A chain of shops wants a rolling bar cart with an ice bucket and a cupboard with doors, for people who entertain on a patio. The host wheels it out loaded, parks it, takes ice and cold drinks from it and serves on its top. Spare bottles stand in the cupboard. A full crate is often rested on the cupboard's front edge while it is unpacked. The bucket comes out for emptying.

The cart sees splashes and sun, and is stored dry in winter. It is sold in one carton, and the owner finishes the assembly with simple hand tools. Access to the ice must stay open by itself and must not slam.

The maker is a small tube and sheet-metal shop. It has no deep-drawing press, and no budget for large press tools.

| Need | Target or limit |
|---|---|
| Yearly volume | 2,000 |
| Works cost | at most 130 euros |
| Mass without packing | at most 28 kg |
| Inside of carton | 1,000 x 600 x 450 mm |
| Size when closed, wheels turned any way | at most 1,100 x 650 mm, 850 mm high |
| Load in all | 40 kg, spread on the top, in the bucket or on the cupboard floor |
| Crate at the middle of the cupboard's front edge | 40 kg, no lasting bend |
| Ice and water | at least 35 litres |
| Bottles standing in the cupboard | 330 mm tall |
| Effort to open or close the ice access | at most 40 N |
| Ramp, closed, with 40 kg on top | 10 degrees without tipping |

---

## What the patio asks of it

The load can stand in four places: on the top, in the bucket, on the cupboard floor, or on the cupboard's front edge. The edge is the hard case, because doors leave no post under its middle. I size the spread cases for 450 N, a rating of 45 kg, instead of 40 kg (392 N), since an owner will fill any bucket to the brim. The carton and the 28 kg limit pull the other way, towards thin walls and a cart that comes apart.

## Ice above, bottles below

The bucket could slide out like a drawer or be reached from above. A drawer must travel about 455 mm to clear a bucket as deep as the cart. With 35 kg in it, the bucket's centre is then 233 mm beyond the front wheels: 35 x 233 = 8,155 kg·mm. The remaining 21 kg of cart hold back only 21 x 222 = 4,662, so it tips. The bucket therefore stands in an upper box under a hinged lid, and the lid is the serving top.

The cupboard goes below. Its floor is at 84 mm and the door stop, over the middle of the doorway, is 364.5 mm above that. The doors' stays hang lower at the two ends, 348 mm above the floor. The box is 260 mm high and the whole cart 770 mm.

## A cart that fits its carton

A cart welded in one piece is 770 mm high and cannot enter a 450 mm carton. I split it into welded units: box with lid, two sides, back, floor, two doors and handle. The flat panels stack under the box, the doors uppermost so that their stays stand up into its open underside, and the handle and casters travel in the bucket.

Twenty M6 x 35 bolts join the units. Sixteen enter threaded bushes, whose 5 mm collars set the gaps between panels. Where a bolt crosses a tube, a steel sleeve takes the clamping force, which would crush a 0.7 mm wall. After the washer and a 15 mm tube, 18.4 mm of bolt remains for a bush 10 mm long, so the whole thread is used.

## Thin steel, closed sections

Stainless steel throughout would resist the weather, but its price per kilogram goes against the cost aim. The frames are mild steel S235 tube, mostly 15 x 15 x 0.7 mm, with DC01 skins of 0.5 mm (0.4 mm on the back), powder-coated after welding. Of the parts made in the shop, only the bucket and the doors' upper pins are stainless 304.

The mass limit decides the walls. Skins weigh about 10.2 kg, tubes 9.2, the bucket 2.7 and the rest 1.4, or 23.5 kg, and paint adds about 0.7. Tube walls of 1.5 mm would add 9 kg and give 33 kg. The skins keep the thin frames square.

## Forty kilos on a doorway without a post

The floor's front rail spans 834 mm between the floor's end rails. At 392 N in the middle the moment is 392 x 834 / 4 = 81,700 N·mm. The ordinary tube has a section modulus of 177 mm³ and would see 460 MPa, nearly twice its yield. A tube 30 x 15 x 0.9 mm has 399 mm³ and sees 205 MPa. With a 0.7 mm wall it would see about 255 MPa and bend, so this one rail gets its own stock.

## Forty-two litres without a drawing press

A drawn tub is ruled out by the shop's equipment. The bucket is a folded trough with two folded ends, in 0.5 mm stainless sheet, with welded seams. Its walls lean out 14 degrees, and all hems turn inward so that none catches on the rails. To the hand slots it holds about 42 litres: 184 mm deep, with a mean area of about 0.23 m².

It stands on three bars in an H. The two cross bars lie 44 mm inside the ends of its floor, so ice heaped at one end does not tip it. With 225 N at its middle, a cross bar sees 225 x 459 / 4 / 177 = 146 MPa. Plugged guides on the inner rails centre the rim within about 2 mm, and 28 mm stays free for fingers behind each slot.

## A lid that stays up

A plain prop needs a second hand, and lets a 4.1 kg lid fall when it is released. Two damped gas struts of 120 N hold the lid open and stop it at 100 degrees, where they are fully out.

Shut, the lid's weight gives 4.1 x 9.81 x 0.247 = 9.9 N·m. The struts push at a lever of only 17 mm, or 4.1 N·m, so the lid stays down without a latch. Lifting it takes (9.9 - 4.1) / 0.4975 = 12 N at the front edge. Closing starts at about 27 N: 10.5 N·m from the struts and 2.7 from the lid's own weight, over the same lever.

The top is a folded pan with seven pressed grooves, over a frame of 20 x 30 mm tube with three ribs. Four rubber pads carry it on the box.

## Doors on pins

Butt hinges would need fixings in thin tube and careful setting by the owner. Instead, each door turns on a 6 mm pin above and a floor bolt below, in nylon bushes pressed into its hinge stile. The bolt is tight in a threaded sleeve, so swinging the door does not undo it.

The door has 1.4 mm of end play. The pin enters the upper bush by 13.6 mm and the bolt enters the lower one by 16.3 mm, so the door cannot lift off. A magnet in the stop holds the door's steel top rail. 
Left free, a door would open to 132 degrees, where its face closes on the front post 17 mm from the pivot. A 30 N push at its edge would press the post with about 730 N, which can crush a finger. A stay on each hinge stile therefore stops the door at 90 degrees, at the cost of 42 degrees of swing. It is a 4 mm plate that stands up behind the box's front rail and meets it 70 mm from the pivot, with 30 x 407.5 / 70 = 175 N. Beside the stile the plate sees 175 x 62 / 85.3 = 127 MPa.

## Wheels at the corners

Four bought twin-wheel casters, 50 mm with brakes, screw into sockets at the feet of the side posts. At the corners they give the widest stance under the posts, which carry the load down to them; the open lid needs the rear pair further out still. Loaded, the cart weighs about 69 kg, or 17 kg a caster. If uneven ground lifts one caster clear, two opposite corners can take nearly 35 kg each, which is too much for casters rated for 30 kg. These are rated for 40 kg, which may cost more, and that case is to be tested.

## Two thousand a year

- **Tubes** are sawn and drilled in jigs, then welded in fixtures. Most frame corners are 45 degree mitres, which leave no open ends.
- **Flat skins** are laser-cut and spot-welded, so they need a flat of tube behind every edge. The doors' stays are laser-cut too, and TIG-welded to the hinge stiles.
- **The lid top** is turret-punched with a beading tool and folded, so its grooves end short of the bends.
- **Threaded bushes and caster sockets** are cold-headed and tapped. Their threads are masked from the powder.
- **Bought parts** are casters, struts, hinges, rivets, door bushes, magnets, pads, plastic plugs and fasteners.

## Putting it together

The shop fits plastic plugs, door bushes, magnets and pads after coating, rivets the lid's hinges and screws on the struts. The owner turns the box upside down and bolts on the sides and back with ten bolts. The doors go onto their pins in the shut position, with their stays behind the box's front rail and a nylon washer on each. The floor follows with eight bolts, two of them the door pivots, and then the casters. With the cart upright, two bolts from inside the box hold the handle, and the bucket goes in last.

## Check against the brief

The model that follows still lacks the wider stance, the bucket's drain tap and sweat tray, the doors' rubber pads and finger guards, and the fuller protection from rust and sun asked for here, and each of these holds up its release.

- **Volume:** not shown. None of the processes needs a large press tool, but 2,000 a year is nearly 40 carts a week, and the welding and coating hours have to be worked out against what the shop can give.
- **Cost:** not costed. Mild steel, one main tube size, a folded bucket and pin-hung doors serve it, but parts and labour must be priced against the 130 euros before release.
- **Mass:** met, about 24 kg painted against 28.
- **Carton:** met before padding, about 900 x 500 x 400 mm in 1,000 x 600 x 450.
- **Size:** met, 997 x 564 x 770 mm with the casters at their worst angles, against 1,100 x 650 x 850.
- **Spread load:** met by sums for the tubes, against a yield of 235 MPa: 146 in the bucket's cross bars, 150 x 459 / 8 / 177 = 49 in the lid's ribs and 225 x 834 / 8 / 177 = 133 in the floor's rear rail. The bucket's floor, estimated at 120 MPa, and the thin lid and floor skins are to be tested. Met by the casters' rating on uneven ground, where two could carry 69 / 2 = 35 kg each against 40; to be tested there.
- **Crate on the edge:** met at 205 MPa against 235, a margin of only 15 percent, with about 7.5 mm of springy sag.
- **Ice:** met, about 42 litres against 35.
- **Bottles:** met, 364.5 mm under the stop and 348 mm under the doors' stays, for bottles of 330.
- **Effort:** opening met at 12 N against 40. Closing starts at 27 N and is estimated to peak at 29 N; to be tested.
- **Staying open, no slam:** staying open is met, as the struts push the lid against their own stop at 100 degrees. Near the end of closing it sinks by its own weight, damped, onto rubber pads; to be tested.
- **Ramp:** met, about 16.5 degrees against 10. The load's centre is taken 150 mm above the top, which puts the loaded centre of mass near 745 mm, and the wheels stand 222 mm out.
- **Hand tools:** met; the owner needs a 4 mm hex key for the bolts and a 13 mm spanner for the casters.
- **Splashes and sun:** not shown. Powder cannot reach between the spot-welded skins and tubes, or inside the tubes, so a sealer for those laps, a rust-proofing wax for the tubes' insides and a powder that stands sunlight must be specified and tested.

Some weak spots remain, and must be cured. The bucket has no drain or insulation: it sweats into the cupboard, and a full one must be bailed before lifting. It must get a drain tap, low in an end wall so that the bucket can still be set down flat, and reached from the cupboard, as a host may well lift all 42 kg; the seal and the room over the bottles have to be worked out, as has a tray for the sweat. Painted steel rusts where the coat is broken, so a zinc primer under the powder has to be tried and priced. An open door has no buffer: its stay meets the rail steel on steel and marks the paint, so the stay must get a rubber pad. A finger up behind the rail could still be pinched there, with the 175 N above at the stay's tip and more nearer the pivot. That is far from where a hand holds the door, but a guard must still keep fingers out, and its shape is to be worked out. With the lid open, an estimated 30 N at its edge tips the empty cart backward, so it should be shut in wind. A leaning hand can do as much, so the rear casters must stand further out, with weight low at the front if need be. How much has to be worked out and tested; the size and mass limits leave 86 mm and 4 kg.

design.py (build123d, millimetres) builds the pieces and their assembly, and ends with product, the parts list, where each made piece names the folder of its shop programs. Its other words: bodies: what moves as one, the first standing still; joins: how the copies of a body hold; joints: a tree, each at 0 in the pose drawn; after: joints that move first; holds_by: the pair that keeps a setting, or hand, or load; lifts_off: kept on by its weight, or free to be pulled out; stops: copies that meet at the end of a range; loops: pins that close a linkage; rolls: how it runs on the floor; order: each copy with the way it comes from, and how far; show: about six seconds of the product at work; set: formed after fitting; comes_out: pulls right out; along: threaded on before the wire is fixed; carries: the load of its use; yearly: how many are made in a year; spec: the ratings, loads, sizes and flows of such a product. Part 1 of 2:

FILE: design.py
"""Rolling bar cart: doors toward -x, handle toward -y. Left and right as seen from the doors."""
from math import cos, radians, sin, tan

from build123d import *


X, Y, Z = Vector(1, 0, 0), Vector(0, 1, 0), Vector(0, 0, 1)
BOTH = (1, -1)                                   # left, right
UP, DOWN = [(Align.CENTER, Align.CENTER, end) for end in (Align.MIN, Align.MAX)]

# Stock
TUBE = 15
TUBE_R = 1                                       # corner radius of stock tube
WALL, SKIN, BACK_SKIN = 0.7, 0.5, 0.4            # tube wall and sheet
STRIP = 2                                        # pulls
WELD_PLAY = 0.2                                  # of a hole over what is welded into it

# Lid
HEIGHT, LID_L, LID_D, OVERHANG = 770, 900, 500, 5
LID_TUBE_W, LID_TUBE_H, RIB_PITCH = 20, 30, 220  # frame and ribs under the top
STRIPS, GROOVE_W, GROOVE_H = 8, 1, 1
GROOVE_L = LID_L - 10                            # the grooves end short of the bends
LID_H = SKIN + GROOVE_H + LID_TUBE_H
LID_Z = HEIGHT - LID_H
LID_RELIEF = 1.5                                 # notch at each corner of the top
PAD_D, PAD_Y = 12, 360                           # four rubber pads carry the shut lid

# Box and cupboard; the bushes' collars set the gaps between box, sides, back and floor
GAP, BOX_H, PANEL_H = 5, 260, 400
BOX_L, BOX_D = LID_L - 2 * OVERHANG, LID_D - 2 * OVERHANG
FRAME_L, FRAME_D = BOX_L - 2 * SKIN, BOX_D - 2 * SKIN
RAIL_X, RAIL_Y = (FRAME_D - TUBE) / 2, (FRAME_L - TUBE) / 2
BOX_Z = LID_Z - GAP - BOX_H
BOX_MID, BOX_LOW, BOX_HIGH = BOX_Z + BOX_H / 2, BOX_Z + TUBE / 2, BOX_Z + BOX_H - TUBE / 2
BASE_Z = BOX_Z - GAP - PANEL_H
PANEL_MID, PANEL_LOW, PANEL_HIGH = BASE_Z + PANEL_H / 2, BASE_Z + TUBE / 2, BASE_Z + PANEL_H - TUBE / 2
SOCKET_FLANGE = 2                                           # square, flush with the post that stands on it
POST_L, POST_MID = PANEL_H - GAP - SOCKET_FLANGE, PANEL_MID + (GAP + SOCKET_FLANGE) / 2
PANEL_L, FLOOR_D = FRAME_L - 2 * (TUBE + GAP), FRAME_D - TUBE - GAP
PANEL_Y, FLOOR_X, FLOOR_Z = (PANEL_L - TUBE) / 2, (FLOOR_D - FRAME_D) / 2, BASE_Z + TUBE + SKIN
INNER_RAIL_Y, FLOOR_RIB_Y = 370, 140
CROSS_BAR_Y = RAIL_X                                        # under the bucket's ends; a third of the same length joins them
SILL_W, SILL_WALL = 30, 0.9                                 # the floor's front rail, which spans the doorway alone
SILL_X = (SILL_W - FRAME_D) / 2

# Bolts M6 x 35, ISO 7380, with washers ISO 7089
M6, M6_CLEAR, BOLT_L, WASHER_T = 6, 7.5, 35, 1.6
COLLAR_D, WASHER_D = 12, 12
SPACER_D, SPACER_WALL = 10, 1.2                             # sleeves that keep the bolts from crushing the tubes
SHANK_D, SHANK_L, BUSH_R = 9, 5, 0.3
SIDE_BOLT_X = 205
BACK_BOLT_Y, BACK_BOLT_Z, FLOOR_BOLT_X = 265, 160, 190      # from the middle of their panel

# Doors; their end play of 1.4 is set by moving the floor on its bolts, up to 0.8 each way
DOOR_W, DOOR_H, DOOR_GAP, DOOR_COLLAR = 415, 374.5, 10, 6
DOOR_Y, DOOR_MID = (DOOR_GAP + DOOR_W) / 2, FLOOR_Z + WASHER_T + DOOR_COLLAR + DOOR_H / 2
DOOR_RAIL_Z = (DOOR_H - TUBE) / 2
PIVOT_Y = DOOR_Y + (DOOR_W - TUBE) / 2
PIN_D, PIN_L, PIN_CHAMFER, PIVOT_BORE = 6, 30, 0.5, 6.3
DOOR_SHANK_L, CAP_L, CAP_T = 12, 7, 1                       # shanks of bushes and end plugs, and their flange
DOOR_OPEN = 90                                              # until the stay meets the box's front rail
DOOR_STAY_T, DOOR_STAY_R = 4, 2
DOOR_STAY = [(-4, -34), (8, -34), (70, -4), (70, 18), (12, 18), (12, -2), (-4, -2)]     # from the pivot and the door's top
PULL_H, PULL_W, PULL_OUT, PULL_R, PULL_DROP = 50, 25, 23, 6, 30
PULL_FOOT, PULL_RELIEF = 15, 3
PULL_LAP = 14                                               # the feet lap the door's edge, as its face is too thin for a butt weld
PULL_Z = DOOR_MID + (DOOR_H - PULL_H) / 2 - PULL_DROP
STOP_L, STOP_H, STOP_Z = 160, 30, BOX_Z - 10
MAGNET_D, MAGNET_L, MAGNET_Y = 10, 14, 40                   # a door comes free at about 14 N

# Handle
HANDLE, HANDLE_L, HANDLE_OUT, HANDLE_Z = 20, 350, 70, BOX_Z + 220
HANDLE_X = (HANDLE_L - HANDLE) / 2
PLUG, PLUG_T = 18.2, 8

# Lid hinges and gas struts
HINGE_L, LEAF_W, LEAF_T, HINGE_Y = 50, 19, 1.2, 400         # near the ends, where the struts push
RIVET_D, RIVET_PITCH, RIVET_OFF = 4, 30, 10
LEAF_HOLE, RIVET_HOLE, RIVET_CLEAR = 4.1, 4.3, 5            # in hinge, tube and wall, before coating
HINGE_AT = Vector(BOX_D / 2 + GAP / 2, 0, LID_Z - GAP / 2)
RIVET_YS = [s * HINGE_Y + e * RIVET_PITCH / 2 for s in BOTH for e in BOTH]
LID_OPEN = 100                                              # the struts are fully out
STRUT_N, STRUT_L, STROKE, STRUT_D, ROD_D = 120, 275, 100, 15, 6
EYE_D, EYE_L, EYE_T, EYE_BORE = 15, 18, 5, 8.2
GLAND_L, PISTON_D, PISTON_L = 15, 13, 10
STAY_FOOT, STAY_HEAD = Vector(195, 0, BOX_HIGH), Vector(0, 0, LID_Z + LID_TUBE_H / 2)
STAY_WAY = (STAY_HEAD - STAY_FOOT).normalized()
STRUT_OUT = STRUT_L - (STAY_HEAD - STAY_FOOT).length
STAY_COLLAR, STAY_TAP, STAY_DRILL = 8, 13, 17               # of the bushes
STAY_Y = FRAME_L / 2 - TUBE - STAY_COLLAR
SHOULDER_D, SHOULDER_L, SHOULDER_THREAD = 8, 6, 11
STRUT_Y = STAY_Y - SHOULDER_L / 2

# Ice bucket; floor and wall are measured on the middle of the sheet
TUB_L, TUB_W, TUB_WALL, TAPER = 562, 336, 245, 14
TUB_T, TUB_R, HEM, HEM_INSET, TUB_LAND = 0.5, 0.5, 5, 3, 1.5
GRIP_TOP, GRIP_BOTTOM, GRIP_H, GRIP_Y, GRIP_R = 100, 80, 30, 220, 2     # hand slot
ROLL_R, ROLL = 2.5, 270                                     # the slot's top lip is rolled for the fingers
# A folded edge: where it starts, the way it leaves the plate, its length, radius, angle and leg
GRIP_LIPS = [(GRIP_Y, -1, GRIP_TOP - 12, ROLL_R, ROLL, 0), (GRIP_Y - GRIP_H, 1, GRIP_BOTTOM - 8, TUB_R, 180, HEM)]
SIDE_HEM_L = TUB_L + round(2 * (TUB_WALL - HEM) * sin(radians(TAPER))) - 2 * HEM_INSET
TUB_Z = BOX_Z + TUBE
GUIDE_L, GUIDE_X = 19, 150                                  # they leave 28 for the fingers between slots and inner rails
GUIDE_Y = INNER_RAIL_Y - TUBE / 2 - GUIDE_L

# Casters with M8 x 15 stems
M8, STEM_L, WHEEL_D, TRAIL, HOOD_W, HOOD_R = 8, 15, 50, 15, 22, 26
HEX_AF, HEX_H = 13, 6.5                                     # high enough for a stock spanner
NECK_D, NECK_RING, PEDAL_W = 15, 1.5, 10
NECK_Z = BASE_Z - HEX_H - NECK_RING
PEDAL_AT = Vector(0, TRAIL + 5, 49.5)
SOCKET_COLLAR = 14.5
SOCKET_D, SOCKET_L = 13.2, 10                               # shank inside a tube's end


def tube(length, mitres=(), holes=(), w=TUBE, h=TUBE, wall=WALL):
    """Along x, with +y toward the inside of its frame. A hole (x, y, z, way, d) pierces one wall."""
    with BuildPart() as part:
        with BuildSketch(Plane.YZ):
            RectangleRounded(w, h, TUBE_R)
            RectangleRounded(w - 2 * wall, h - 2 * wall, TUBE_R - wall, mode=Mode.SUBTRACT)
        extrude(amount=length / 2, both=True)
        for end in mitres:
            split(bisect_by=Plane((end * length / 2, -w / 2, 0), z_dir=(-end, -1, 0)))
        for *start, way, d in holes:
            with Locations(Plane(start, z_dir=way)):
                Cylinder(d / 2, max(w, h), align=UP, mode=Mode.SUBTRACT)
    return part.part


def pair(half_pitch, ways, d, middle=0):
    """Two holes along a tube, in the walls that ways point to, for pieces of diameter d."""
    return [(middle + e * half_pitch, 0, 0, way, d + WELD_PLAY) for e in BOTH for way in ways]


def sleeved(*places):
    """A sleeve goes in through the outer wall and stands on the inner one, under the bolt's washer."""
    return [(x, 0, 0, way, d) for x in places for way, d in ((-Y, SPACER_D + WELD_PLAY), (Y, M6_CLEAR))]


def skin(w, h, holes=(), d=M6_CLEAR, notches=(), notch=None, t=SKIN):
    """A flat sheet about z = 0 for a frame w by h; its edges end tight on the flats of the tubes."""
    with BuildPart() as part:
        with BuildSketch():
            Rectangle(w - 2 * TUBE_R, h - 2 * TUBE_R)
            for at in holes:
                with Locations(at):
                    Circle(d / 2, mode=Mode.SUBTRACT)
            for at in notches:
                with Locations(at):
                    Rectangle(*notch, mode=Mode.SUBTRACT)
        extrude(amount=t / 2, both=True)
    return part.part


def bush(collar_d, collar_h, shank_d, shank_l, bore):
    """The collar stands on z = 0, and the shank goes down into the tube."""
    with BuildPart() as part:
        Cylinder(collar_d / 2, collar_h, align=UP)
        Cylinder(shank_d / 2, shank_l, align=DOWN)
        fillet(part.edges().group_by(Axis.Z)[-1] + part.edges().group_by(Axis.Z)[0], BUSH_R)
        Hole(bore / 2)
    return part.part


# Upper box
def make_top_front_rail():
    return tube(FRAME_L, BOTH)


def make_top_rear_rail():
    return tube(FRAME_L, BOTH, [(y, 0, 0, -Y, RIVET_HOLE) for y in RIVET_YS])


def make_top_end_rail():
    return tube(FRAME_D, BOTH, [(STAY_FOOT.X, 0, 0, way, SHANK_D + WELD_PLAY) for way in (Y, -Y)])


def make_lower_front_rail():
    return tube(FRAME_L, BOTH, pair(PIVOT_Y, [Z, -Z], PIN_D))


def make_lower_rear_rail():
    return tube(FRAME_L, BOTH, pair(BACK_BOLT_Y, [-Z], SHANK_D))


def make_lower_end_rail():
    return tube(FRAME_D, BOTH, pair(SIDE_BOLT_X, [-Z], SHANK_D))


def make_upright():
    return tube(BOX_H - 2 * TUBE)


def make_handle_upright():
    return tube(BOX_H - 2 * TUBE, holes=sleeved(HANDLE_Z - BOX_MID))


def make_cross_bar():
    """Three in an H under the bucket, an inner rail at each end of it, and the lid's three ribs."""
    return tube(FRAME_D - 2 * TUBE)


def make_bucket_guide():
    """Two on each inner rail, one to each side of the hand: the bucket's tapered end slides down their plugs."""
    return tube(GUIDE_L)


def make_door_stop():
    """The magnets sit on its rear wall and end just behind its face, so that the doors strike the tube."""
    z = DOOR_MID + DOOR_RAIL_Z - STOP_Z
    return tube(STOP_L, holes=[(s * MAGNET_Y, 0, z, -Y, MAGNET_D + 1) for s in BOTH], h=STOP_H)


def make_front_wall():
    return skin(FRAME_L, BOX_H)


def make_rear_wall():
    return skin(FRAME_L, BOX_H, [(y, BOX_HIGH - BOX_MID) for y in RIVET_YS], RIVET_CLEAR)


def make_left_wall():
    return skin(FRAME_D, BOX_H)


def make_right_wall():
    return skin(FRAME_D, BOX_H, [(e * HANDLE_X, HANDLE_Z - BOX_MID) for e in BOTH])


def make_threaded_bush():
    return bush(COLLAR_D, GAP, SHANK_D, SHANK_L, M6)


def make_spacer_sleeve():
    with BuildPart() as part:
        Cylinder(SPACER_D / 2, TUBE - WALL, align=DOWN)
        Hole(SPACER_D / 2 - SPACER_WALL)
    return part.part


def make_pivot_pin():
    """Plug-welded in the rail's top wall only; the lower wall guides it, so that no bead stands over the door."""
    with BuildPart() as part:
        Cylinder(PIN_D / 2, PIN_L, align=DOWN)
        chamfer(part.edges().filter_by(GeomType.CIRCLE), PIN_CHAMFER)
    return part.part


# Side panels
def make_side_top_rail():
    return tube(FRAME_D, BOTH, sleeved(SIDE_BOLT_X, -SIDE_BOLT_X))


def make_side_bottom_rail():
    return tube(FRAME_D - 2 * TUBE, holes=pair(FLOOR_BOLT_X, [Y], SHANK_D, FLOOR_X))


def make_front_post():
    return tube(POST_L, [1])


def make_left_rear_post():
    return tube(POST_L, [1], pair(BACK_BOLT_Z, [Z], SHANK_D, PANEL_MID - POST_MID))


def make_right_rear_post():
    return tube(POST_L, [1], pair(BACK_BOLT_Z, [-Z], SHANK_D, PANEL_MID - POST_MID))


def make_side_skin():
    return skin(FRAME_D, PANEL_H, notches=[(e * RAIL_X, (GAP - PANEL_H) / 2) for e in BOTH], notch=(TUBE, GAP))


def make_caster_socket():
    """The flange closes the post's end, and is welded to it all round."""
    with BuildPart() as part:
        with BuildSketch():
            RectangleRounded(TUBE, TUBE, TUBE_R)
        extrude(amount=-SOCKET_FLANGE)
        add(bush(SOCKET_COLLAR, GAP, SOCKET_D, SOCKET_L, M8))
        Hole(M8 / 2)
    return part.part


# Back panel
def make_back_top_rail():
    return tube(PANEL_L, BOTH, sleeved(BACK_BOLT_Y, -BACK_BOLT_Y))


def make_back_bottom_rail():
    return tube(PANEL_L, BOTH, pair(BACK_BOLT_Y, [-Z], SHANK_D))


def make_back_stile():
    return tube(PANEL_H, BOTH, sleeved(BACK_BOLT_Z, -BACK_BOLT_Z))


def make_back_upright():
    return tube(PANEL_H - 2 * TUBE)


def make_back_skin():
    return skin(PANEL_L, PANEL_H, t=BACK_SKIN)


# Floor; its rear rail is a back top rail laid flat
def make_floor_front_rail():
    holes = [(s * PIVOT_Y, (TUBE - SILL_W) / 2, 0, way, SHANK_D + WELD_PLAY) for s in BOTH for way in (Z, -Z)]
    return tube(PANEL_L, holes=holes, w=SILL_W, wall=SILL_WALL)


def make_floor_end_rail():
    return tube(FLOOR_D - SILL_W, [1], sleeved(*[e * FLOOR_BOLT_X - SILL_W / 2 for e in BOTH]))


def make_floor_rib():
    return tube(FLOOR_D - SILL_W - TUBE)


def make_floor_skin():
    return skin(FLOOR_D, PANEL_L, [(-RAIL_X - FLOOR_X, s * PIVOT_Y) for s in BOTH])


def make_pivot_sleeve():
    """Holds the bolt fast, so that its free end is the door's lower pivot."""
    with BuildPart() as part:
        Cylinder(SHANK_D / 2, TUBE, align=UP)
        Hole(M6 / 2)
    return part.part


# Doors
def make_door_rail():
    return tube(DOOR_W - TUBE, [-1])


def make_door_stile():
    return tube(DOOR_H, BOTH)


def make_hinge_stile():
    """Runs the door's full height and holds a bush in each end."""
    return tube(DOOR_H)


def make_door_skin():
    return skin(DOOR_W, DOOR_H)


def make_door_stay():
    """Lies flat on the hinge stile's outer side. Its rear end stands up behind the box's front rail, and stops the open door there."""
    with BuildPart() as part:
        with BuildSketch() as outline:
            Polygon(*DOOR_STAY, align=None)
            fillet(outline.vertices(), DOOR_STAY_R)
        extrude(amount=DOOR_STAY_T / 2, both=True)
    return part.part


def make_door_pull():
    """Stands out along x from two feet; the tab turns toward +y."""
    with BuildPart() as part:
        with BuildSketch():
            Rectangle(PULL_LAP + PULL_OUT, STRIP, align=Align.MIN)
            with Locations((PULL_LAP + PULL_OUT - STRIP, 0)):
                Rectangle(STRIP, PULL_W, align=Align.MIN)
        extrude(amount=PULL_H / 2, both=True)
        corners = part.edges().filter_by(Axis.Z).group_by(Axis.X)
        fillet(corners[-1].sort_by(Axis.Y)[0], 2 * STRIP)
        fillet(corners[-2].sort_by(Axis.Y)[0], STRIP)
        fillet(part.edges().filter_by(Axis.X).group_by(Axis.Y)[-1], PULL_R)
        with BuildSketch(Plane.XZ):
            RectangleRounded(2 * (PULL_LAP + PULL_RELIEF), PULL_H - 2 * PULL_FOOT, STRIP / 2)
        extrude(amount=-STRIP, mode=Mode.SUBTRACT)
    return part.part


# Handle
def make_handle_bar():
    return tube(HANDLE_L, BOTH, w=HANDLE, h=HANDLE)


def make_handle_leg():
    return tube(HANDLE_OUT, [1], w=HANDLE, h=HANDLE)


def make_handle_plug():
    with BuildPart() as part:
        with BuildSketch():
            RectangleRounded(PLUG, PLUG, 1)
        extrude(amount=-PLUG_T)
        Hole(M6 / 2)
    return part.part


# Lid
def make_lid_front_tube():
    return tube(FRAME_L - 2 * TUBE, w=LID_TUBE_W, h=LID_TUBE_H)


def make_lid_rear_tube():
    y = (LID_D - LID_TUBE_W) / 2 - SKIN - (HINGE_AT.X - RIVET_OFF)
    return tube(FRAME_L - 2 * TUBE, holes=[(x, y, 0, -Z, RIVET_HOLE) for x in RIVET_YS], w=LID_TUBE_W, h=LID_TUBE_H)


def make_lid_end_tube():
    return tube(LID_D - 2 * SKIN, holes=[(STAY_HEAD.X, 0, 0, way, SHANK_D + WELD_PLAY) for way in (Y, -Y)], w=LID_TUBE_W, h=LID_TUBE_H)


def make_lid_top():
    """A pan with its face on z = 0; seven pressed grooves divide it into strips. Its edges end tight on the frame."""
    with BuildPart() as part:
        Box(LID_D, LID_L, LID_H - TUBE_R, align=DOWN)
        fillet(part.edges().group_by(Axis.Z)[-1], 2 * SKIN)
        with BuildPart(Plane.XY.offset(-SKIN), mode=Mode.SUBTRACT) as hollow:
            Box(LID_D - 2 * SKIN, LID_L - 2 * SKIN, LID_H, align=DOWN)
            fillet(hollow.edges().group_by(Axis.Z)[-1], SKIN)
        with GridLocations(LID_D, LID_L, 2, 2):
            Box(2 * LID_RELIEF, 2 * LID_RELIEF, LID_H, align=DOWN, mode=Mode.SUBTRACT)
        for z, mode in ((-SKIN, Mode.ADD), (0, Mode.SUBTRACT)):
            with BuildSketch(Plane.XY.offset(z)):
                with GridLocations(LID_D / STRIPS, 0, STRIPS - 1, 1):
                    Rectangle(GROOVE_W + 2 * GROOVE_H, GROOVE_L + 2 * GROOVE_H)
            extrude(amount=-GROOVE_H, taper=45, mode=mode)
    return part.part


def stay_bush(tube_w):
    """Goes through the tube and is welded in both its walls."""
    with BuildPart() as part:
        Cylinder(COLLAR_D / 2, STAY_COLLAR, align=UP)
        Cylinder(SHANK_D / 2, tube_w, align=DOWN)
        core = (M6 - 1) / 2
        point = core / tan(radians(59))
        with Locations((0, 0, STAY_COLLAR)):
            Hole(M6 / 2, STAY_TAP)
            Hole(core, STAY_DRILL - point)
        with Locations((0, 0, STAY_COLLAR - STAY_DRILL)):
            Cone(0, core, point, align=UP, mode=Mode.SUBTRACT)
    return part.part


def make_box_stay_bush():
    return stay_bush(TUBE)


def make_lid_stay_bush():
    return stay_bush(LID_TUBE_W)


# Ice bucket
def make_bucket_trough():
    """Floor and long walls. The rims are hemmed inward, so that nothing catches on the rails."""
    slope, bend_r = Vector(sin(radians(TAPER)), cos(radians(TAPER))), TUB_R + TUB_T / 2
    corner = Vector(TUB_W / 2, TUB_T / 2)
    rim = corner + slope * TUB_WALL
    with BuildPart() as part:
        with BuildSketch(Plane.XZ):
            with BuildLine():
                FilletPolyline((0, TUB_T / 2), corner, rim, radius=bend_r)
            trace(line_width=TUB_T)
        extrude(amount=TUB_L, both=True)
        for s in BOTH:
            split(bisect_by=Plane((0, s * (TUB_L / 2 + TUB_LAND), TUB_T), z_dir=(0, -s * slope.Y, slope.X)))
        with BuildSketch(Plane.XZ):
            with BuildLine():
                fold = JernArc(rim, slope, bend_r, 180)
                Line(fold @ 1, fold @ 1 - slope * HEM)
            trace(line_width=TUB_T)
        extrude(amount=SIDE_HEM_L / 2, both=True)
        mirror(about=Plane.YZ)
    return part.part

def bucket_end_outline():
    """Stands in the trough on y = 0."""
    foot = TUB_W / 2 - TUB_T / 2 * tan(radians(90 - TAPER) / 2)
    top = foot + TUB_WALL * sin(radians(TAPER))
    with BuildSketch() as outline:
        Polygon((-foot, 0), (foot, 0), (top, TUB_WALL), (-top, TUB_WALL), align=None)
        fillet(outline.vertices().group_by(Axis.Y)[0], TUB_R)
        with BuildSketch(mode=Mode.SUBTRACT) as grip:
            high, low = GRIP_Y + GRIP_R, GRIP_Y - GRIP_H - GRIP_R
            Polygon((-GRIP_BOTTOM / 2, low), (GRIP_BOTTOM / 2, low), (GRIP_TOP / 2, high), (-GRIP_TOP / 2, high), align=None)
            fillet(grip.vertices(), GRIP_R)
        for y, way, length, *_ in GRIP_LIPS:
            with Locations((0, y - way * GRIP_R / 2)):
                Rectangle(length, GRIP_R)
    return outline.sketch


def bucket_end_hems():
    """The rim, and both lips of the hand slot."""
    return [(TUB_WALL, 1, round(bucket_end_outline().bounding_box().size.X) - 2 * HEM_INSET, TUB_R, 180, HEM), *GRIP_LIPS]


def make_bucket_end():
    """Its outer face lies on z = 0, and its edges fold inward. The slot's sides are deburred."""
    with BuildPart() as part:
        extrude(bucket_end_outline(), amount=TUB_T, dir=-Z)
        for y, way, length, radius, angle, leg in bucket_end_hems():
            with BuildSketch(Plane.YZ):
                with BuildLine():
                    fold = JernArc((y, -TUB_T / 2), (way, 0), radius + TUB_T / 2, -way * angle)
                    if leg:
                        Line(fold @ 1, fold @ 1 - X * way * leg)
                trace(line_width=TUB_T)
            extrude(amount=length / 2, both=True)
    return part.part


# Bought parts
def hex_socket(z, across_flats, depth):
    with BuildPart() as part:
        with BuildSketch(Plane.XY.offset(z)):
            RegularPolygon(across_flats / 2, 6, major_radius=False)
        extrude(amount=-depth)
    return part.part


def make_bolt():
    with BuildPart() as part:
        with BuildSketch(Plane.XZ):
            with BuildLine():
                Polyline((2.1, 3.3), (0, 3.3), (0, -BOLT_L), (2.4, -BOLT_L), (M6 / 2, 0.6 - BOLT_L), (M6 / 2, 0), (5.25, 0), (5.25, 0.5))
                RadiusArc((5.25, 0.5), (2.1, 3.3), -5.6)
            make_face()
        revolve()
        add(hex_socket(3.3, 4, 2.1), mode=Mode.SUBTRACT)
    return part.part

def make_washer():
    """Steel under the bolts, nylon under the doors."""
    with BuildPart() as part:
        Cylinder(WASHER_D / 2, WASHER_T, align=UP)
        Hole(M6 / 2 + 0.2)
    return part.part


def make_strut_screw():
    """To the pattern of ISO 7379; the shoulder seats on z = 0."""
    with BuildPart() as part:
        Cylinder(M6 / 2, SHOULDER_THREAD, align=DOWN)
        Cylinder(SHOULDER_D / 2, SHOULDER_L, align=UP)
        with Locations((0, 0, SHOULDER_L)):
            Cylinder(6.5, 5.5, align=UP)
        add(hex_socket(SHOULDER_L + 5.5, 4, 3.3), mode=Mode.SUBTRACT)
    return part.part


def strut_eye():
    """About z, with its neck along x."""
    with BuildPart() as part:
        with BuildSketch():
            Circle(EYE_D / 2)
            Rectangle(EYE_L, 10, align=(Align.MIN, Align.CENTER))
        extrude(amount=EYE_T / 2, both=True)
        Hole(EYE_BORE / 2)
    return part.part


def make_strut_tube():
    mouth = STRUT_L - STROKE - EYE_L
    with BuildPart() as part:
        add(strut_eye())
        with Locations(Plane.YZ.offset(mouth)):
            Cylinder(STRUT_D / 2, mouth - EYE_L, align=DOWN)
            Hole(ROD_D / 2 + 0.05, GLAND_L)
        with Locations(Plane.YZ.offset(mouth - GLAND_L)):
            Cylinder(PISTON_D / 2 + 0.05, STROKE + PISTON_L, align=DOWN, mode=Mode.SUBTRACT)
    return part.part


def make_strut_rod():
    with BuildPart() as part:
        add(strut_eye())
        with Locations(Plane.YZ.offset(EYE_L + STROKE + GLAND_L)):
            Cylinder(ROD_D / 2, STROKE + GLAND_L, align=DOWN)
            Cylinder(PISTON_D / 2, PISTON_L, align=UP)
    return part.part


def rivet(grip):
    """A blind rivet ISO 15983 as set, its head on z = 0."""
    with BuildPart() as part:
        Cone(4, 2.5, 1.2, align=UP)
        Cylinder(RIVET_D / 2, grip, align=DOWN)
        with Locations((0, 0, -grip)):
            Cone(RIVET_D / 2, 2.8, 4, align=DOWN)
        Hole(1.1)
    return part.part


def make_box_rivet():
    return rivet(LEAF_T + SKIN + WALL)


def make_lid_rivet():
    return rivet(LEAF_T + WALL)


def hinge_leaf(knuckles, pin):
    """About the pin, which lies along z; the leaf runs along x, its back half a gap off to one side."""
    with BuildPart() as part:
        with Locations((0, (GAP - LEAF_T) / 2)):
            with Locations(((LEAF_W + 3) / 2, 0)):
                Box(LEAF_W - 3, LEAF_T, HINGE_L)
            with Locations([(1.5, 0, z) for z in knuckles]):
                Box(3, LEAF_T, 9.8)
        with Locations([(0, 0, z) for z in knuckles]):
            Cylinder(2.3, 9.8)
        with Locations([Location((RIVET_OFF, 0, e * RIVET_PITCH / 2), (90, 0, 0)) for e in BOTH]):
            Hole(LEAF_HOLE / 2)
        if pin:
            Cylinder(1.2, HINGE_L)
        else:
            Hole(1.25)
    return part.part


def make_hinge_box_leaf():
    return hinge_leaf((-20, 0, 20), pin=True)


def make_hinge_lid_leaf():
    return hinge_leaf((-10, 10), pin=False)


def make_magnet():
    with BuildPart() as part:
        Cylinder(MAGNET_D / 2, MAGNET_L, align=UP)
        chamfer(part.edges().filter_by(GeomType.CIRCLE), 0.15)
    return part.part


def make_lid_pad():
    with BuildPart() as part:
        Cone(0.42 * PAD_D, PAD_D / 2, GAP, align=DOWN)
    return part.part


def tube_plug(w, h, wall=WALL, length=CAP_L, hollow=True):
    with BuildPart() as part:
        with BuildSketch():
            RectangleRounded(w, h, TUBE_R)
        extrude(amount=CAP_T)
        with BuildSketch():
            RectangleRounded(w - 2 * wall + 0.06, h - 2 * wall + 0.06, TUBE_R)
            if hollow:
                Rectangle(w - 5, h - 5, mode=Mode.SUBTRACT)
        extrude(amount=-length)
    return part.part


def make_end_plug():
    return tube_plug(SILL_W, TUBE, SILL_WALL)


def make_stop_plug():
    return tube_plug(TUBE, STOP_H)


def make_guide_plug():
    return tube_plug(TUBE, TUBE)


def make_door_bush():
    """Closes the stile's end, and turns on the pin or the bolt."""
    with BuildPart() as part:
        add(tube_plug(TUBE, TUBE, length=DOOR_SHANK_L, hollow=False))
        Cylinder(TUBE / 2 - TUBE_R, DOOR_COLLAR, align=UP)
        Hole(PIVOT_BORE / 2)
    return part.part


def make_caster_stem():
    """The caster's parts are drawn about the stem, on the floor, trailing toward +y."""
    with BuildPart() as part:
        with Locations((0, 0, NECK_Z)):
            Cylinder(4, 20, align=DOWN)
            Cylinder(NECK_D / 2, NECK_RING, align=UP)
            Cylinder(M8 / 2, BASE_Z - NECK_Z + STEM_L, align=UP)
        with BuildSketch(Plane.XY.offset(BASE_Z)):
            RegularPolygon(HEX_AF / 2, 6, major_radius=False)
        extrude(amount=-HEX_H)
    return part.part


AXLE = Plane.YZ.shift_origin((0, TRAIL, WHEEL_D / 2))


def make_caster_hood():
    with BuildPart() as part:
        with BuildSketch(AXLE):
            Circle(HOOD_R)
            Circle(HOOD_R - 2, mode=Mode.SUBTRACT)
        extrude(amount=HOOD_W / 2, both=True)
        with Locations(AXLE):
            Cylinder(HOOD_R - 1, 4)
        split(bisect_by=Plane.XY.offset(17))
        with Locations(AXLE):
            Cylinder(7, HOOD_W)
            Hole(3.05)
        with Locations((0, 0, NECK_Z)):
            Cylinder(NECK_D / 2, 30, align=DOWN)
            Hole(4.05, 21)
        with Locations(PEDAL_AT + Y):
            Box(PEDAL_W + 0.4, 10, 8, mode=Mode.SUBTRACT)
        with Locations(Plane(PEDAL_AT, z_dir=X)):
            Cylinder(0.85, PEDAL_W + 4.2, mode=Mode.SUBTRACT)
    return part.part


def make_caster_wheels():
    with BuildPart() as part:
        with BuildSketch(Plane.XY.shift_origin((0, TRAIL, 0)).offset(WHEEL_D / 2)) as section:
            inner, r = HOOD_W / 2 + 0.3, WHEEL_D / 2
            Polygon((0, 0), (25, 0), (25, 13.5), (23.5, 13.5), (23.5, 15.5), (24, 15.5), (21, r), (inner, r), (inner, 3), (0, 3), align=None)
            fillet(section.vertices().group_by(Axis.Y)[-1], 1)
            mirror(about=Plane.YZ)
        revolve(axis=Axis(AXLE.origin, X))
    return part.part


def make_caster_pedal():
    """Trodden down, it snaps in and locks the wheels inside the unit."""
    with BuildPart() as part:
        with Locations(Plane(PEDAL_AT, z_dir=X)):
            Cylinder(2.5, PEDAL_W)
            Cylinder(0.8, PEDAL_W + 4)
        with BuildSketch(Plane.YZ.shift_origin(PEDAL_AT)):
            with BuildLine():
                FilletPolyline((0, 0), (8, 6.5), (15, 8), radius=10)
            trace(line_width=1.5)
        extrude(amount=PEDAL_W / 2, both=True)
    return part.part


def lay(at, along, inside):
    """The place of a piece whose x lies along one way and whose y along another."""
    return Location(Plane(at, x_dir=along, z_dir=along.cross(inside)))


def aim(at, way):
    """The place of a round piece whose z points one way."""
    return Location(Plane(at, z_dir=way))


def stacked(at, offset):
    """The left and right places on a strut's screw, so far inward from the face of its bush."""
    return [aim(at + Y * s * (STAY_Y - offset), -s * Y) for s in BOTH]


# Where the threaded bushes sit, and the way their collars face: box, back, rear posts, side rails
BOLT_BUSHES = (
    [(Vector(e * SIDE_BOLT_X, s * RAIL_Y, BOX_Z), -Z) for s in BOTH for e in BOTH]
    + [(Vector(RAIL_X, s * BACK_BOLT_Y, BOX_Z), -Z) for s in BOTH]
    + [(Vector(RAIL_X - TUBE / 2, s * BACK_BOLT_Y, PANEL_LOW), -X) for s in BOTH]
    + [(Vector(RAIL_X, s * (RAIL_Y - TUBE / 2), PANEL_MID + e * BACK_BOLT_Z), -s * Y) for s in BOTH for e in BOTH]
    + [(Vector(FLOOR_X + e * FLOOR_BOLT_X, s * (RAIL_Y - TUBE / 2), PANEL_LOW), -s * Y) for s in BOTH for e in BOTH])
SPACER_SEATS = ([(at + way * (GAP + TUBE), way) for at, way in BOLT_BUSHES]
                + [(Vector(e * HANDLE_X, TUBE - FRAME_L / 2, HANDLE_Z), Y) for e in BOTH])
WASHER_SEATS = SPACER_SEATS + [(Vector(-RAIL_X, s * PIVOT_Y, BASE_Z), -Z) for s in BOTH]
CASTERS = [(e * RAIL_X, s * RAIL_Y, s) for s in BOTH for e in (-1, 1)]

if __name__ == "__main__":
    casters = [Location((x, y, 0), (0, 0, 90 - 90 * s)) for x, y, s in CASTERS]
    wall_x, wall_y = (BOX_D - SKIN) / 2, (BOX_L - SKIN) / 2
    lid_x, lid_y, lid_z = (LID_D - LID_TUBE_W) / 2 - SKIN, (LID_L - LID_TUBE_W) / 2 - SKIN, LID_Z + LID_TUBE_H / 2
    floor_rear_x = RAIL_X - TUBE - GAP
    upright, cross_bar, threaded_bush = make_upright(), make_cross_bar(), make_threaded_bush()
    bolt, m6_washer, spacer = make_bolt(), make_washer(), make_spacer_sleeve()
    assembly = Compound(children=[
        lay((-RAIL_X, 0, BOX_LOW), -Y, X) * make_lower_front_rail(),  # Lower front rail-1
        lay((RAIL_X, 0, BOX_LOW), Y, -X) * make_lower_rear_rail(),  # Lower rear rail-1
        *[lay((0, s * RAIL_Y, BOX_LOW), -s * X, -s * Y) * make_lower_end_rail() for s in BOTH],  # Lower end rail
        lay((-RAIL_X, 0, BOX_HIGH), -Y, X) * make_top_front_rail(),  # Top front rail-1
        lay((RAIL_X, 0, BOX_HIGH), Y, -X) * make_top_rear_rail(),  # Top rear rail-1
        *[lay((0, s * RAIL_Y, BOX_HIGH), X, -s * Y) * make_top_end_rail() for s in BOTH],  # Top end rail
        *[lay((e * RAIL_X, s * RAIL_Y, BOX_MID), Z, Y) * upright for e in (-1, 1) for s in BOTH],  # Upright
        lay((RAIL_X, 0, BOX_MID), Z, Y) * upright,  # Upright-5
        *[lay((e * HANDLE_X, -RAIL_Y, BOX_MID), Z, Y) * make_handle_upright() for e in BOTH],  # Handle upright
        *[Pos(0, s * CROSS_BAR_Y, BOX_LOW) * cross_bar for s in BOTH],  # Cross bar
        *[Pos(0, s * INNER_RAIL_Y, BOX_HIGH) * cross_bar for s in BOTH],  # Cross bar
        *[lay((e * GUIDE_X, s * (GUIDE_Y + GUIDE_L / 2), BOX_HIGH), Y, Z) * make_bucket_guide() for s in BOTH for e in BOTH],  # Bucket guide
        *[lay((e * GUIDE_X, s * GUIDE_Y, BOX_HIGH), X, s * Z) * make_guide_plug() for s in BOTH for e in BOTH],  # Guide plug
        lay((TUBE - RAIL_X, 0, STOP_Z), -Y, X) * make_door_stop(),  # Door stop-1
        *[lay((TUBE - RAIL_X, s * STOP_L / 2, STOP_Z), X, -s * Z) * make_stop_plug() for s in BOTH],  # Stop plug
        *[aim((1.5 * TUBE - WALL - RAIL_X, s * MAGNET_Y, DOOR_MID + DOOR_RAIL_Z), -X) * make_magnet() for s in BOTH],  # Magnet
        *[Pos(-RAIL_X, s * PIVOT_Y, BOX_Z + TUBE) * make_pivot_pin() for s in BOTH],  # Pivot pin
        lay((-wall_x, 0, BOX_MID), Y, Z) * make_front_wall(),  # Front wall-1
        lay((wall_x, 0, BOX_MID), Y, Z) * make_rear_wall(),  # Rear wall-1
        lay((0, wall_y, BOX_MID), X, Z) * make_left_wall(),  # Left wall-1
        lay((0, -wall_y, BOX_MID), X, Z) * make_right_wall(),  # Right wall-1
        *[aim(at, way) * threaded_bush for at, way in BOLT_BUSHES],  # Threaded bush

        *[lay((0, s * RAIL_Y, PANEL_HIGH), X, -Z) * make_side_top_rail() for s in BOTH],  # Side top rail
        *[lay((0, s * RAIL_Y, PANEL_LOW), X, -s * Y) * make_side_bottom_rail() for s in BOTH],  # Side bottom rail
        *[lay((-RAIL_X, s * RAIL_Y, POST_MID), Z, X) * make_front_post() for s in BOTH],  # Front post
        lay((RAIL_X, RAIL_Y, POST_MID), Z, -X) * make_left_rear_post(),  # Left rear post-1
        lay((RAIL_X, -RAIL_Y, POST_MID), Z, -X) * make_right_rear_post(),  # Right rear post-1
        *[lay((0, s * wall_y, PANEL_MID), X, Z) * make_side_skin() for s in BOTH],  # Side skin
        *[lay((x, y, BASE_Z + GAP), X, -Y) * make_caster_socket() for x, y, s in CASTERS],  # Caster socket

        lay((RAIL_X, 0, PANEL_HIGH), Y, -Z) * make_back_top_rail(),  # Back top rail-1
        lay((RAIL_X, 0, PANEL_LOW), Y, Z) * make_back_bottom_rail(),  # Back bottom rail-1
        *[lay((RAIL_X, s * PANEL_Y, PANEL_MID), Z, -s * Y) * make_back_stile() for s in BOTH],  # Back stile
        lay((RAIL_X, 0, PANEL_MID), Z, Y) * make_back_upright(),  # Back upright-1
        lay(((FRAME_D + BACK_SKIN) / 2, 0, PANEL_MID), Y, Z) * make_back_skin(),  # Back skin-1

        lay((SILL_X, 0, PANEL_LOW), -Y, X) * make_floor_front_rail(),  # Floor front rail-1
        lay((floor_rear_x, 0, PANEL_LOW), Y, -X) * make_back_top_rail(),  # Back top rail-2
        *[lay((FLOOR_X + SILL_W / 2, s * PANEL_Y, PANEL_LOW), X, -s * Y) * make_floor_end_rail() for s in BOTH],  # Floor end rail
        *[Pos(FLOOR_X + (SILL_W - TUBE) / 2, s * FLOOR_RIB_Y, PANEL_LOW) * make_floor_rib() for s in BOTH],  # Floor rib
        Pos(FLOOR_X, 0, FLOOR_Z - SKIN / 2) * make_floor_skin(),  # Floor skin-1
        *[Pos(-RAIL_X, s * PIVOT_Y, BASE_Z) * make_pivot_sleeve() for s in BOTH],  # Pivot sleeve
        *[lay((SILL_X, s * PANEL_L / 2, PANEL_LOW), X, -s * Z) * make_end_plug() for s in BOTH],  # End plug

        *[lay((-RAIL_X, s * (DOOR_Y - TUBE / 2), DOOR_MID + e * DOOR_RAIL_Z), s * Y, -e * Z) * make_door_rail() for s in BOTH for e in BOTH],  # Door rail
        *[lay((-RAIL_X, s * (DOOR_GAP + TUBE) / 2, DOOR_MID), Z, s * Y) * make_door_stile() for s in BOTH],  # Door stile
        *[lay((-RAIL_X, s * PIVOT_Y, DOOR_MID), Z, Y) * make_hinge_stile() for s in BOTH],  # Hinge stile
        *[aim((-RAIL_X, s * PIVOT_Y, DOOR_MID + e * DOOR_H / 2), e * Z) * make_door_bush() for s in BOTH for e in BOTH],  # Door bush
        *[lay((-wall_x, s * DOOR_Y, DOOR_MID), s * Y, Z) * make_door_skin() for s in BOTH],  # Door skin
        *[lay((PULL_LAP - BOX_D / 2, s * (DOOR_GAP / 2 - STRIP), PULL_Z), -X, s * Y) * make_door_pull() for s in BOTH],  # Door pull
        *[lay((-RAIL_X, s * (PIVOT_Y + (TUBE + DOOR_STAY_T) / 2), DOOR_MID + DOOR_H / 2), X, Z) * make_door_stay() for s in BOTH],  # Door stay
        *[Pos(-RAIL_X, s * PIVOT_Y, FLOOR_Z) * m6_washer for s in BOTH],  # Plastic washer

        Pos(0, HANDLE / 2 - HANDLE_OUT - BOX_L / 2, HANDLE_Z) * make_handle_bar(),  # Handle bar-1
        *[lay((e * HANDLE_X, -(BOX_L + HANDLE_OUT) / 2, HANDLE_Z), -Y, -e * X) * make_handle_leg() for e in BOTH],  # Handle leg
        *[lay((e * HANDLE_X, -BOX_L / 2, HANDLE_Z), X, -Z) * make_handle_plug() for e in BOTH],  # Handle plug
        *[aim(at - way * WALL, way) * spacer for at, way in SPACER_SEATS],  # Spacer sleeve
        *[aim(at, way) * m6_washer for at, way in WASHER_SEATS],  # Washer
        *[aim(at + way * WASHER_T, way) * bolt for at, way in WASHER_SEATS],  # Bolt

        lay((-lid_x, 0, lid_z), -Y, X) * make_lid_front_tube(),  # Lid front tube-1
        lay((lid_x, 0, lid_z), Y, -X) * make_lid_rear_tube(),  # Lid rear tube-1
        *[lay((0, s * lid_y, lid_z), -s * X, -s * Y) * make_lid_end_tube() for s in BOTH],  # Lid end tube
        *[Pos(0, k * RIB_PITCH, LID_Z + LID_TUBE_H - TUBE / 2) * cross_bar for k in (1, 0, -1)],  # Cross bar
        Pos(0, 0, HEIGHT) * make_lid_top(),  # Lid top-1
        *[Pos(e * RAIL_X, s * PAD_Y, LID_Z) * make_lid_pad() for e in (-1, 1) for s in BOTH],  # Lid pad
        *[lay(HINGE_AT + Y * s * HINGE_Y, -Z, -X) * make_hinge_box_leaf() for s in BOTH],  # Hinge box leaf
        *[lay(HINGE_AT + Y * s * HINGE_Y, -X, Z) * make_hinge_lid_leaf() for s in BOTH],  # Hinge lid leaf
        *[aim((BOX_D / 2 + LEAF_T, y, BOX_HIGH), X) * make_box_rivet() for y in RIVET_YS],  # Box rivet
        *[aim((HINGE_AT.X - RIVET_OFF, y, LID_Z - LEAF_T), -Z) * make_lid_rivet() for y in RIVET_YS],  # Lid rivet
        *[place * make_box_stay_bush() for place in stacked(STAY_FOOT, -STAY_COLLAR)],  # Box stay bush
        *[place * make_lid_stay_bush() for place in stacked(STAY_HEAD, -STAY_COLLAR)],  # Lid stay bush

        *[lay(STAY_FOOT + Y * s * STRUT_Y, STAY_WAY, STAY_WAY.cross(Y)) * make_strut_rod() for s in BOTH],  # Strut rod
        *[lay(STAY_HEAD + Y * s * STRUT_Y, -STAY_WAY, STAY_WAY.cross(Y)) * make_strut_tube() for s in BOTH],  # Strut tube
        *[place * make_strut_screw() for at in (STAY_FOOT, STAY_HEAD) for place in stacked(at, 0)],  # Strut screw

        lay((0, 0, BOX_LOW), Y, Z) * cross_bar,  # Cross bar-8
        Pos(0, 0, TUB_Z) * make_bucket_trough(),  # Bucket trough-1
        *[Pos(0, s * TUB_L / 2, TUB_Z + TUB_T) * Rot(Z=90 + 90 * s) * Rot(X=90 + TAPER) * make_bucket_end() for s in BOTH],  # Bucket end

        *[place * make_caster_stem() for place in casters],  # Caster stem
        *[place * make_caster_hood() for place in casters],  # Caster hood
        *[place * make_caster_wheels() for place in casters],  # Caster wheels
        *[place * make_caster_pedal() for place in casters],  # Caster pedal
    ])


def of(piece, *numbers):
    return [f"{piece}-{n}" for n in numbers]


def put(copies, way, travel=40):
    return {"put": copies, "from": way, "travel": travel}


def reached_in(copies, *moves):
    return {"put": copies, "path": moves}


def side_panel(n, s, rear_post):
    top, bottom, front = f"Side top rail-{n}", f"Side bottom rail-{n}", f"Front post-{n}"
    return [([top], Z, []), (of("Spacer sleeve", 2 * n - 1, 2 * n), Z, [top]), ([front, rear_post], Y, [top]), ([bottom], Y, [front, rear_post]),
            ([f"Caster socket-{2 * n - 1}"], -Z, [front]), ([f"Caster socket-{2 * n}"], -Z, [rear_post]),
            (of("Threaded bush", 7 + 2 * n, 8 + 2 * n), -s * Y, [rear_post]),
            (of("Threaded bush", 11 + 2 * n, 12 + 2 * n), -s * Y, [bottom]),
            ([f"Side skin-{n}"], s * Y, [top, bottom, front, rear_post])]


def door(n, s):
    rails, stile, hinge = of("Door rail", 2 * n - 1, 2 * n), f"Door stile-{n}", f"Hinge stile-{n}"
    return [([hinge], Z, []), (rails, X, [hinge]), ([stile], X, rails),
            ([f"Door skin-{n}"], -X, [*rails, stile, hinge]), ([f"Door pull-{n}"], -s * Y, [stile]),
            ([f"Door stay-{n}"], s * Y, [hinge])]


def strut(n):
    return [f"Strut tube-{n}", f"Strut rod-{n}"]


LOWER, TOP = (["Lower front rail-1", "Lower rear rail-1"], ["Top front rail-1", "Top rear rail-1"])
BACK_RAILS, FLOOR_RAILS = ["Back top rail-1", "Back bottom rail-1"], ["Floor front rail-1", "Back top rail-2"]
LID_TUBES = ["Lid front tube-1", "Lid rear tube-1"]
DOORS = ("left door", "right door")

# Frames are TIG-welded in fixtures: butted tubes on two sides so that they vent, the sill's joints all round, pins and bushes
# with the arc on the thick piece, sleeves with one flush tack. Skins and the lid's skirt are resistance spot-welded to the tubes'
# flats, every 50, by a twin-electrode gun from the face: no bead to dress, and little heat to buckle them. Their edges are deburred.
# A row: copies, the way they come from, what each is welded to.
WELDMENTS = {
    "box": [
        (LOWER[:1], Z, []), (of("Lower end rail", 1, 2), Z, LOWER[:1]), (LOWER[1:], Z, of("Lower end rail", 1, 2)),
        (of("Cross bar", 1, 2), Z, LOWER), (["Cross bar-8"], Z, of("Cross bar", 1, 2)), (of("Door stop", 1), X, LOWER[:1]),
        *[([f"Upright-{n}"], Z, [LOWER[(n - 1) // 2], f"Lower end rail-{2 - n % 2}"]) for n in (1, 2, 3, 4)],
        (["Upright-5"], Z, LOWER[1:]),
        (of("Handle upright", 1, 2), Z, ["Lower end rail-2"]),
        (["Spacer sleeve-17"], -Y, ["Handle upright-1"]), (["Spacer sleeve-18"], -Y, ["Handle upright-2"]),
        (TOP[:1], Z, of("Upright", 1, 2)), (TOP[1:], Z, of("Upright", 3, 4, 5)),
        (["Top end rail-1"], Z, TOP + of("Upright", 1, 3)),
        (["Top end rail-2"], Z, TOP + of("Upright", 2, 4) + of("Handle upright", 1, 2)),
        (["Box stay bush-1"], -Y, ["Top end rail-1"]), (["Box stay bush-2"], Y, ["Top end rail-2"]),
        (of("Cross bar", 3, 4), Z, TOP), (of("Pivot pin", 1, 2), -Z, LOWER[:1]),
        (of("Bucket guide", 1, 2), Z, ["Cross bar-3"]), (of("Bucket guide", 3, 4), Z, ["Cross bar-4"]),
        (of("Threaded bush", 1, 2), -Z, ["Lower end rail-1"]), (of("Threaded bush", 3, 4), -Z, ["Lower end rail-2"]),
        (of("Threaded bush", 5, 6), -Z, LOWER[1:]),
        (["Left wall-1"], Y, ["Lower end rail-1", "Top end rail-1", *of("Upright", 1, 3)]),
        (["Right wall-1"], -Y, ["Lower end rail-2", "Top end rail-2", *of("Upright", 2, 4)]),
        (["Front wall-1"], -X, [LOWER[0], TOP[0], *of("Upright", 1, 2)]),
        (["Rear wall-1"], X, [LOWER[1], TOP[1], *of("Upright", 3, 4, 5)])],
    "left side": side_panel(1, 1, "Left rear post-1"),
    "right side": side_panel(2, -1, "Right rear post-1"),
    "back": [
        (BACK_RAILS[:1], Z, []), (of("Back stile", 1, 2) + ["Back upright-1"], X, BACK_RAILS[:1]),
        (BACK_RAILS[1:], X, of("Back stile", 1, 2) + ["Back upright-1"]), (of("Threaded bush", 7, 8), -X, BACK_RAILS[1:]),
        (of("Spacer sleeve", 5, 6), Z, BACK_RAILS[:1]),
        (of("Spacer sleeve", 9, 10), Y, ["Back stile-1"]), (of("Spacer sleeve", 11, 12), -Y, ["Back stile-2"]),
        (["Back skin-1"], X, BACK_RAILS + of("Back stile", 1, 2) + ["Back upright-1"])],
    "floor": [
        (FLOOR_RAILS[:1], Z, []), (of("Pivot sleeve", 1, 2), -Z, FLOOR_RAILS[:1]),
        (of("Floor end rail", 1, 2) + of("Floor rib", 1, 2), Z, FLOOR_RAILS[:1]),
        (FLOOR_RAILS[1:], Z, of("Floor end rail", 1, 2) + of("Floor rib", 1, 2)),
        (of("Spacer sleeve", 7, 8), X, FLOOR_RAILS[1:]),
        (of("Spacer sleeve", 13, 14), Y, ["Floor end rail-1"]), (of("Spacer sleeve", 15, 16), -Y, ["Floor end rail-2"]),
        (["Floor skin-1"], Z, FLOOR_RAILS + of("Floor end rail", 1, 2) + of("Floor rib", 1, 2))],
    "left door": door(1, 1),
    "right door": door(2, -1),
    "handle": [
        (["Handle bar-1"], Z, []), (of("Handle leg", 1, 2), Z, ["Handle bar-1"]),
        (["Handle plug-1"], Y, ["Handle leg-1"]), (["Handle plug-2"], Y, ["Handle leg-2"])],
    "lid": [
        (LID_TUBES[:1], Z, []), (of("Lid end tube", 1, 2) + of("Cross bar", 5, 6, 7), Z, LID_TUBES[:1]),
        (LID_TUBES[1:], Z, of("Lid end tube", 1, 2) + of("Cross bar", 5, 6, 7)),
        (["Lid stay bush-1"], -Y, ["Lid end tube-1"]), (["Lid stay bush-2"], Y, ["Lid end tube-2"]),
        (["Lid top-1"], Z, LID_TUBES + of("Lid end tube", 1, 2))],
    "bucket": [(["Bucket trough-1"], Z, []), (of("Bucket end", 1, 2), Z, ["Bucket trough-1"])],   # seams welded all along
}
WELDED = {name: [c for copies, _, _ in rows for c in copies] for name, rows in WELDMENTS.items()}
FITTED = {   # after coating
    "box": [put(of("Magnet", 1, 2), -X), *[reached_in([f"Stop plug-{n}"], s * 9 * Y, -40 * Z) for n, s in enumerate(BOTH, 1)],
            put(of("Guide plug", 1, 2), -Y), put(of("Guide plug", 3, 4), Y)],
    "floor": [put(["End plug-1"], Y), put(["End plug-2"], -Y)],
    "lid": [put(of("Lid pad", 1, 2, 3, 4), -Z), *[put([f"Hinge lid leaf-{n}", f"Hinge box leaf-{n}"], -Z) for n in (1, 2)],
            put(of("Lid rivet", 1, 2, 3, 4), -Z), *[put(copies, -s * Y) for n, s in enumerate(BOTH, 1) for copies in (strut(n), of("Strut screw", n + 2))]],
    **{name: [put(of("Door bush", 2 * n - 1), Z), put(of("Door bush", 2 * n), -Z)] for n, name in enumerate(DOORS, 1)},
}


def unit(name, way, travel=40):
    """A weldment is built aside, then put in."""
    steps = [put(copies, source, 260 if name == "bucket" else 40) for copies, source, _ in WELDMENTS[name]]
    return [{"group": name, "steps": steps + FITTED.get(name, [])}, put([f"@{name}"], way, travel)]


def bolted(*numbers):
    return [put([f"{piece}-{n}"], WASHER_SEATS[n - 1][1]) for n in numbers for piece in ("Washer", "Bolt")]


PAINT, STEEL = "#e4e4e0 paint", "mild steel S235"   # one powder coat
MADE = {
    STEEL: ["Lower front rail", "Lower rear rail", "Lower end rail", "Top front rail", "Top rear rail", "Top end rail",
            "Upright", "Handle upright", "Cross bar", "Bucket guide", "Door stop", "Side top rail", "Side bottom rail",
            "Front post", "Left rear post", "Right rear post", "Back top rail", "Back bottom rail", "Back stile",
            "Back upright", "Floor front rail", "Floor end rail", "Floor rib", "Pivot sleeve", "Door rail", "Door stile",
            "Handle bar", "Handle leg", "Handle plug", "Lid front tube", "Lid rear tube", "Lid end tube", "Spacer sleeve",
            "Hinge stile", "Door pull", "Door stay", "Box stay bush", "Lid stay bush"],
    "steel DC01": ["Front wall", "Rear wall", "Left wall", "Right wall", "Side skin", "Back skin", "Floor skin",
                   "Door skin", "Lid top"],
    "cold-heading steel C10C": ["Threaded bush", "Caster socket"],
    "stainless steel 304": ["Bucket trough", "Bucket end", "Pivot pin"],
}
BRIGHT = dict.fromkeys(MADE["stainless steel 304"], "stainless steel")
STRUT = f"gas spring {ROD_D}/{STRUT_D}, {STRUT_N} N, damped, stroke {STROKE}, {STRUT_L} between eyes of {SHOULDER_D}"
CASTER, HINGE = "twin-wheel swivel castor 50 with brake, stem M8 x 15, 40 kg", "stainless butt hinge 50 x 38, reverse-assembled"
CASTER_PARTS = ("Caster stem", "Caster hood", "Caster wheels", "Caster pedal")

product = {
    "name": "Rolling bar cart with ice bucket and doors",
    "yearly": 2000,
    "pieces": {
        **{name: {"folder": name.lower().replace(" ", "_"), "material": material,
                  "finish": BRIGHT.get(name, PAINT)}
           for material, names in MADE.items() for name in names},
        # Bolts (class 10.9), shoulder screws and caster stems have a locking patch on the thread, not drawn
        "Bolt": {"bought": "ISO7380 M6x35", "finish": "zinc steel"},
        "Washer": {"bought": "ISO7089 M6"},
        "Plastic washer": {"bought": "NYLON M6"},
        "Magnet": {"bought": f"MAGNET {MAGNET_D}x{MAGNET_L}"},
        "Lid pad": {"bought": "FOOT 12x5"},
        "Strut tube": {"bought": STRUT, "material": STEEL, "finish": "black paint", "grams": 65},
        "Strut rod": {"bought": STRUT, "material": STEEL, "finish": "chrome", "grams": 35},
        "Strut screw": {"bought": f"shoulder screw {SHOULDER_D} x {SHOULDER_L}, M6", "material": "stainless steel 304", "finish": "stainless steel",
                        "threads": [{"male": True, "d": M6, "pitch": 1, "from": [0, 0, 0], "to": [0, 0, -SHOULDER_THREAD]}]},
        "Box rivet": {"bought": "blind rivet 4 x 8, ISO 15983", "material": "stainless steel 304", "finish": "stainless steel", "set": True},
        "Lid rivet": {"bought": "blind rivet 4 x 6, ISO 15983", "material": "stainless steel 304", "finish": "stainless steel", "set": True},
        "Hinge box leaf": {"bought": HINGE, "material": "stainless steel 304", "finish": "stainless steel"},
        "Hinge lid leaf": {"bought": HINGE, "material": "stainless steel 304", "finish": "stainless steel"},
        "Door bush": {"bought": "nylon pivot insert for tube 15 x 15, ribbed, for a 6 mm pin", "material": "PA6", "finish": "light grey plastic"},
        **{name: {"bought": f"ribbed tube plug {TUBE} x {side}", "material": "LDPE", "finish": "light grey plastic"}
           for name, side in (("End plug", SILL_W), ("Stop plug", STOP_H), ("Guide plug", TUBE))},
        "Caster stem": {"bought": CASTER, "material": STEEL, "finish": "zinc steel",
                        "threads": [{"male": True, "d": M8, "pitch": 1.25, "from": [0, 0, BASE_Z], "to": [0, 0, BASE_Z + STEM_L]}]},
        **{name: {"bought": CASTER, "material": "PA6", "finish": "light grey plastic", "grams": grams}
           for name, grams in zip(CASTER_PARTS[1:], (16, 34, 1))},
    },
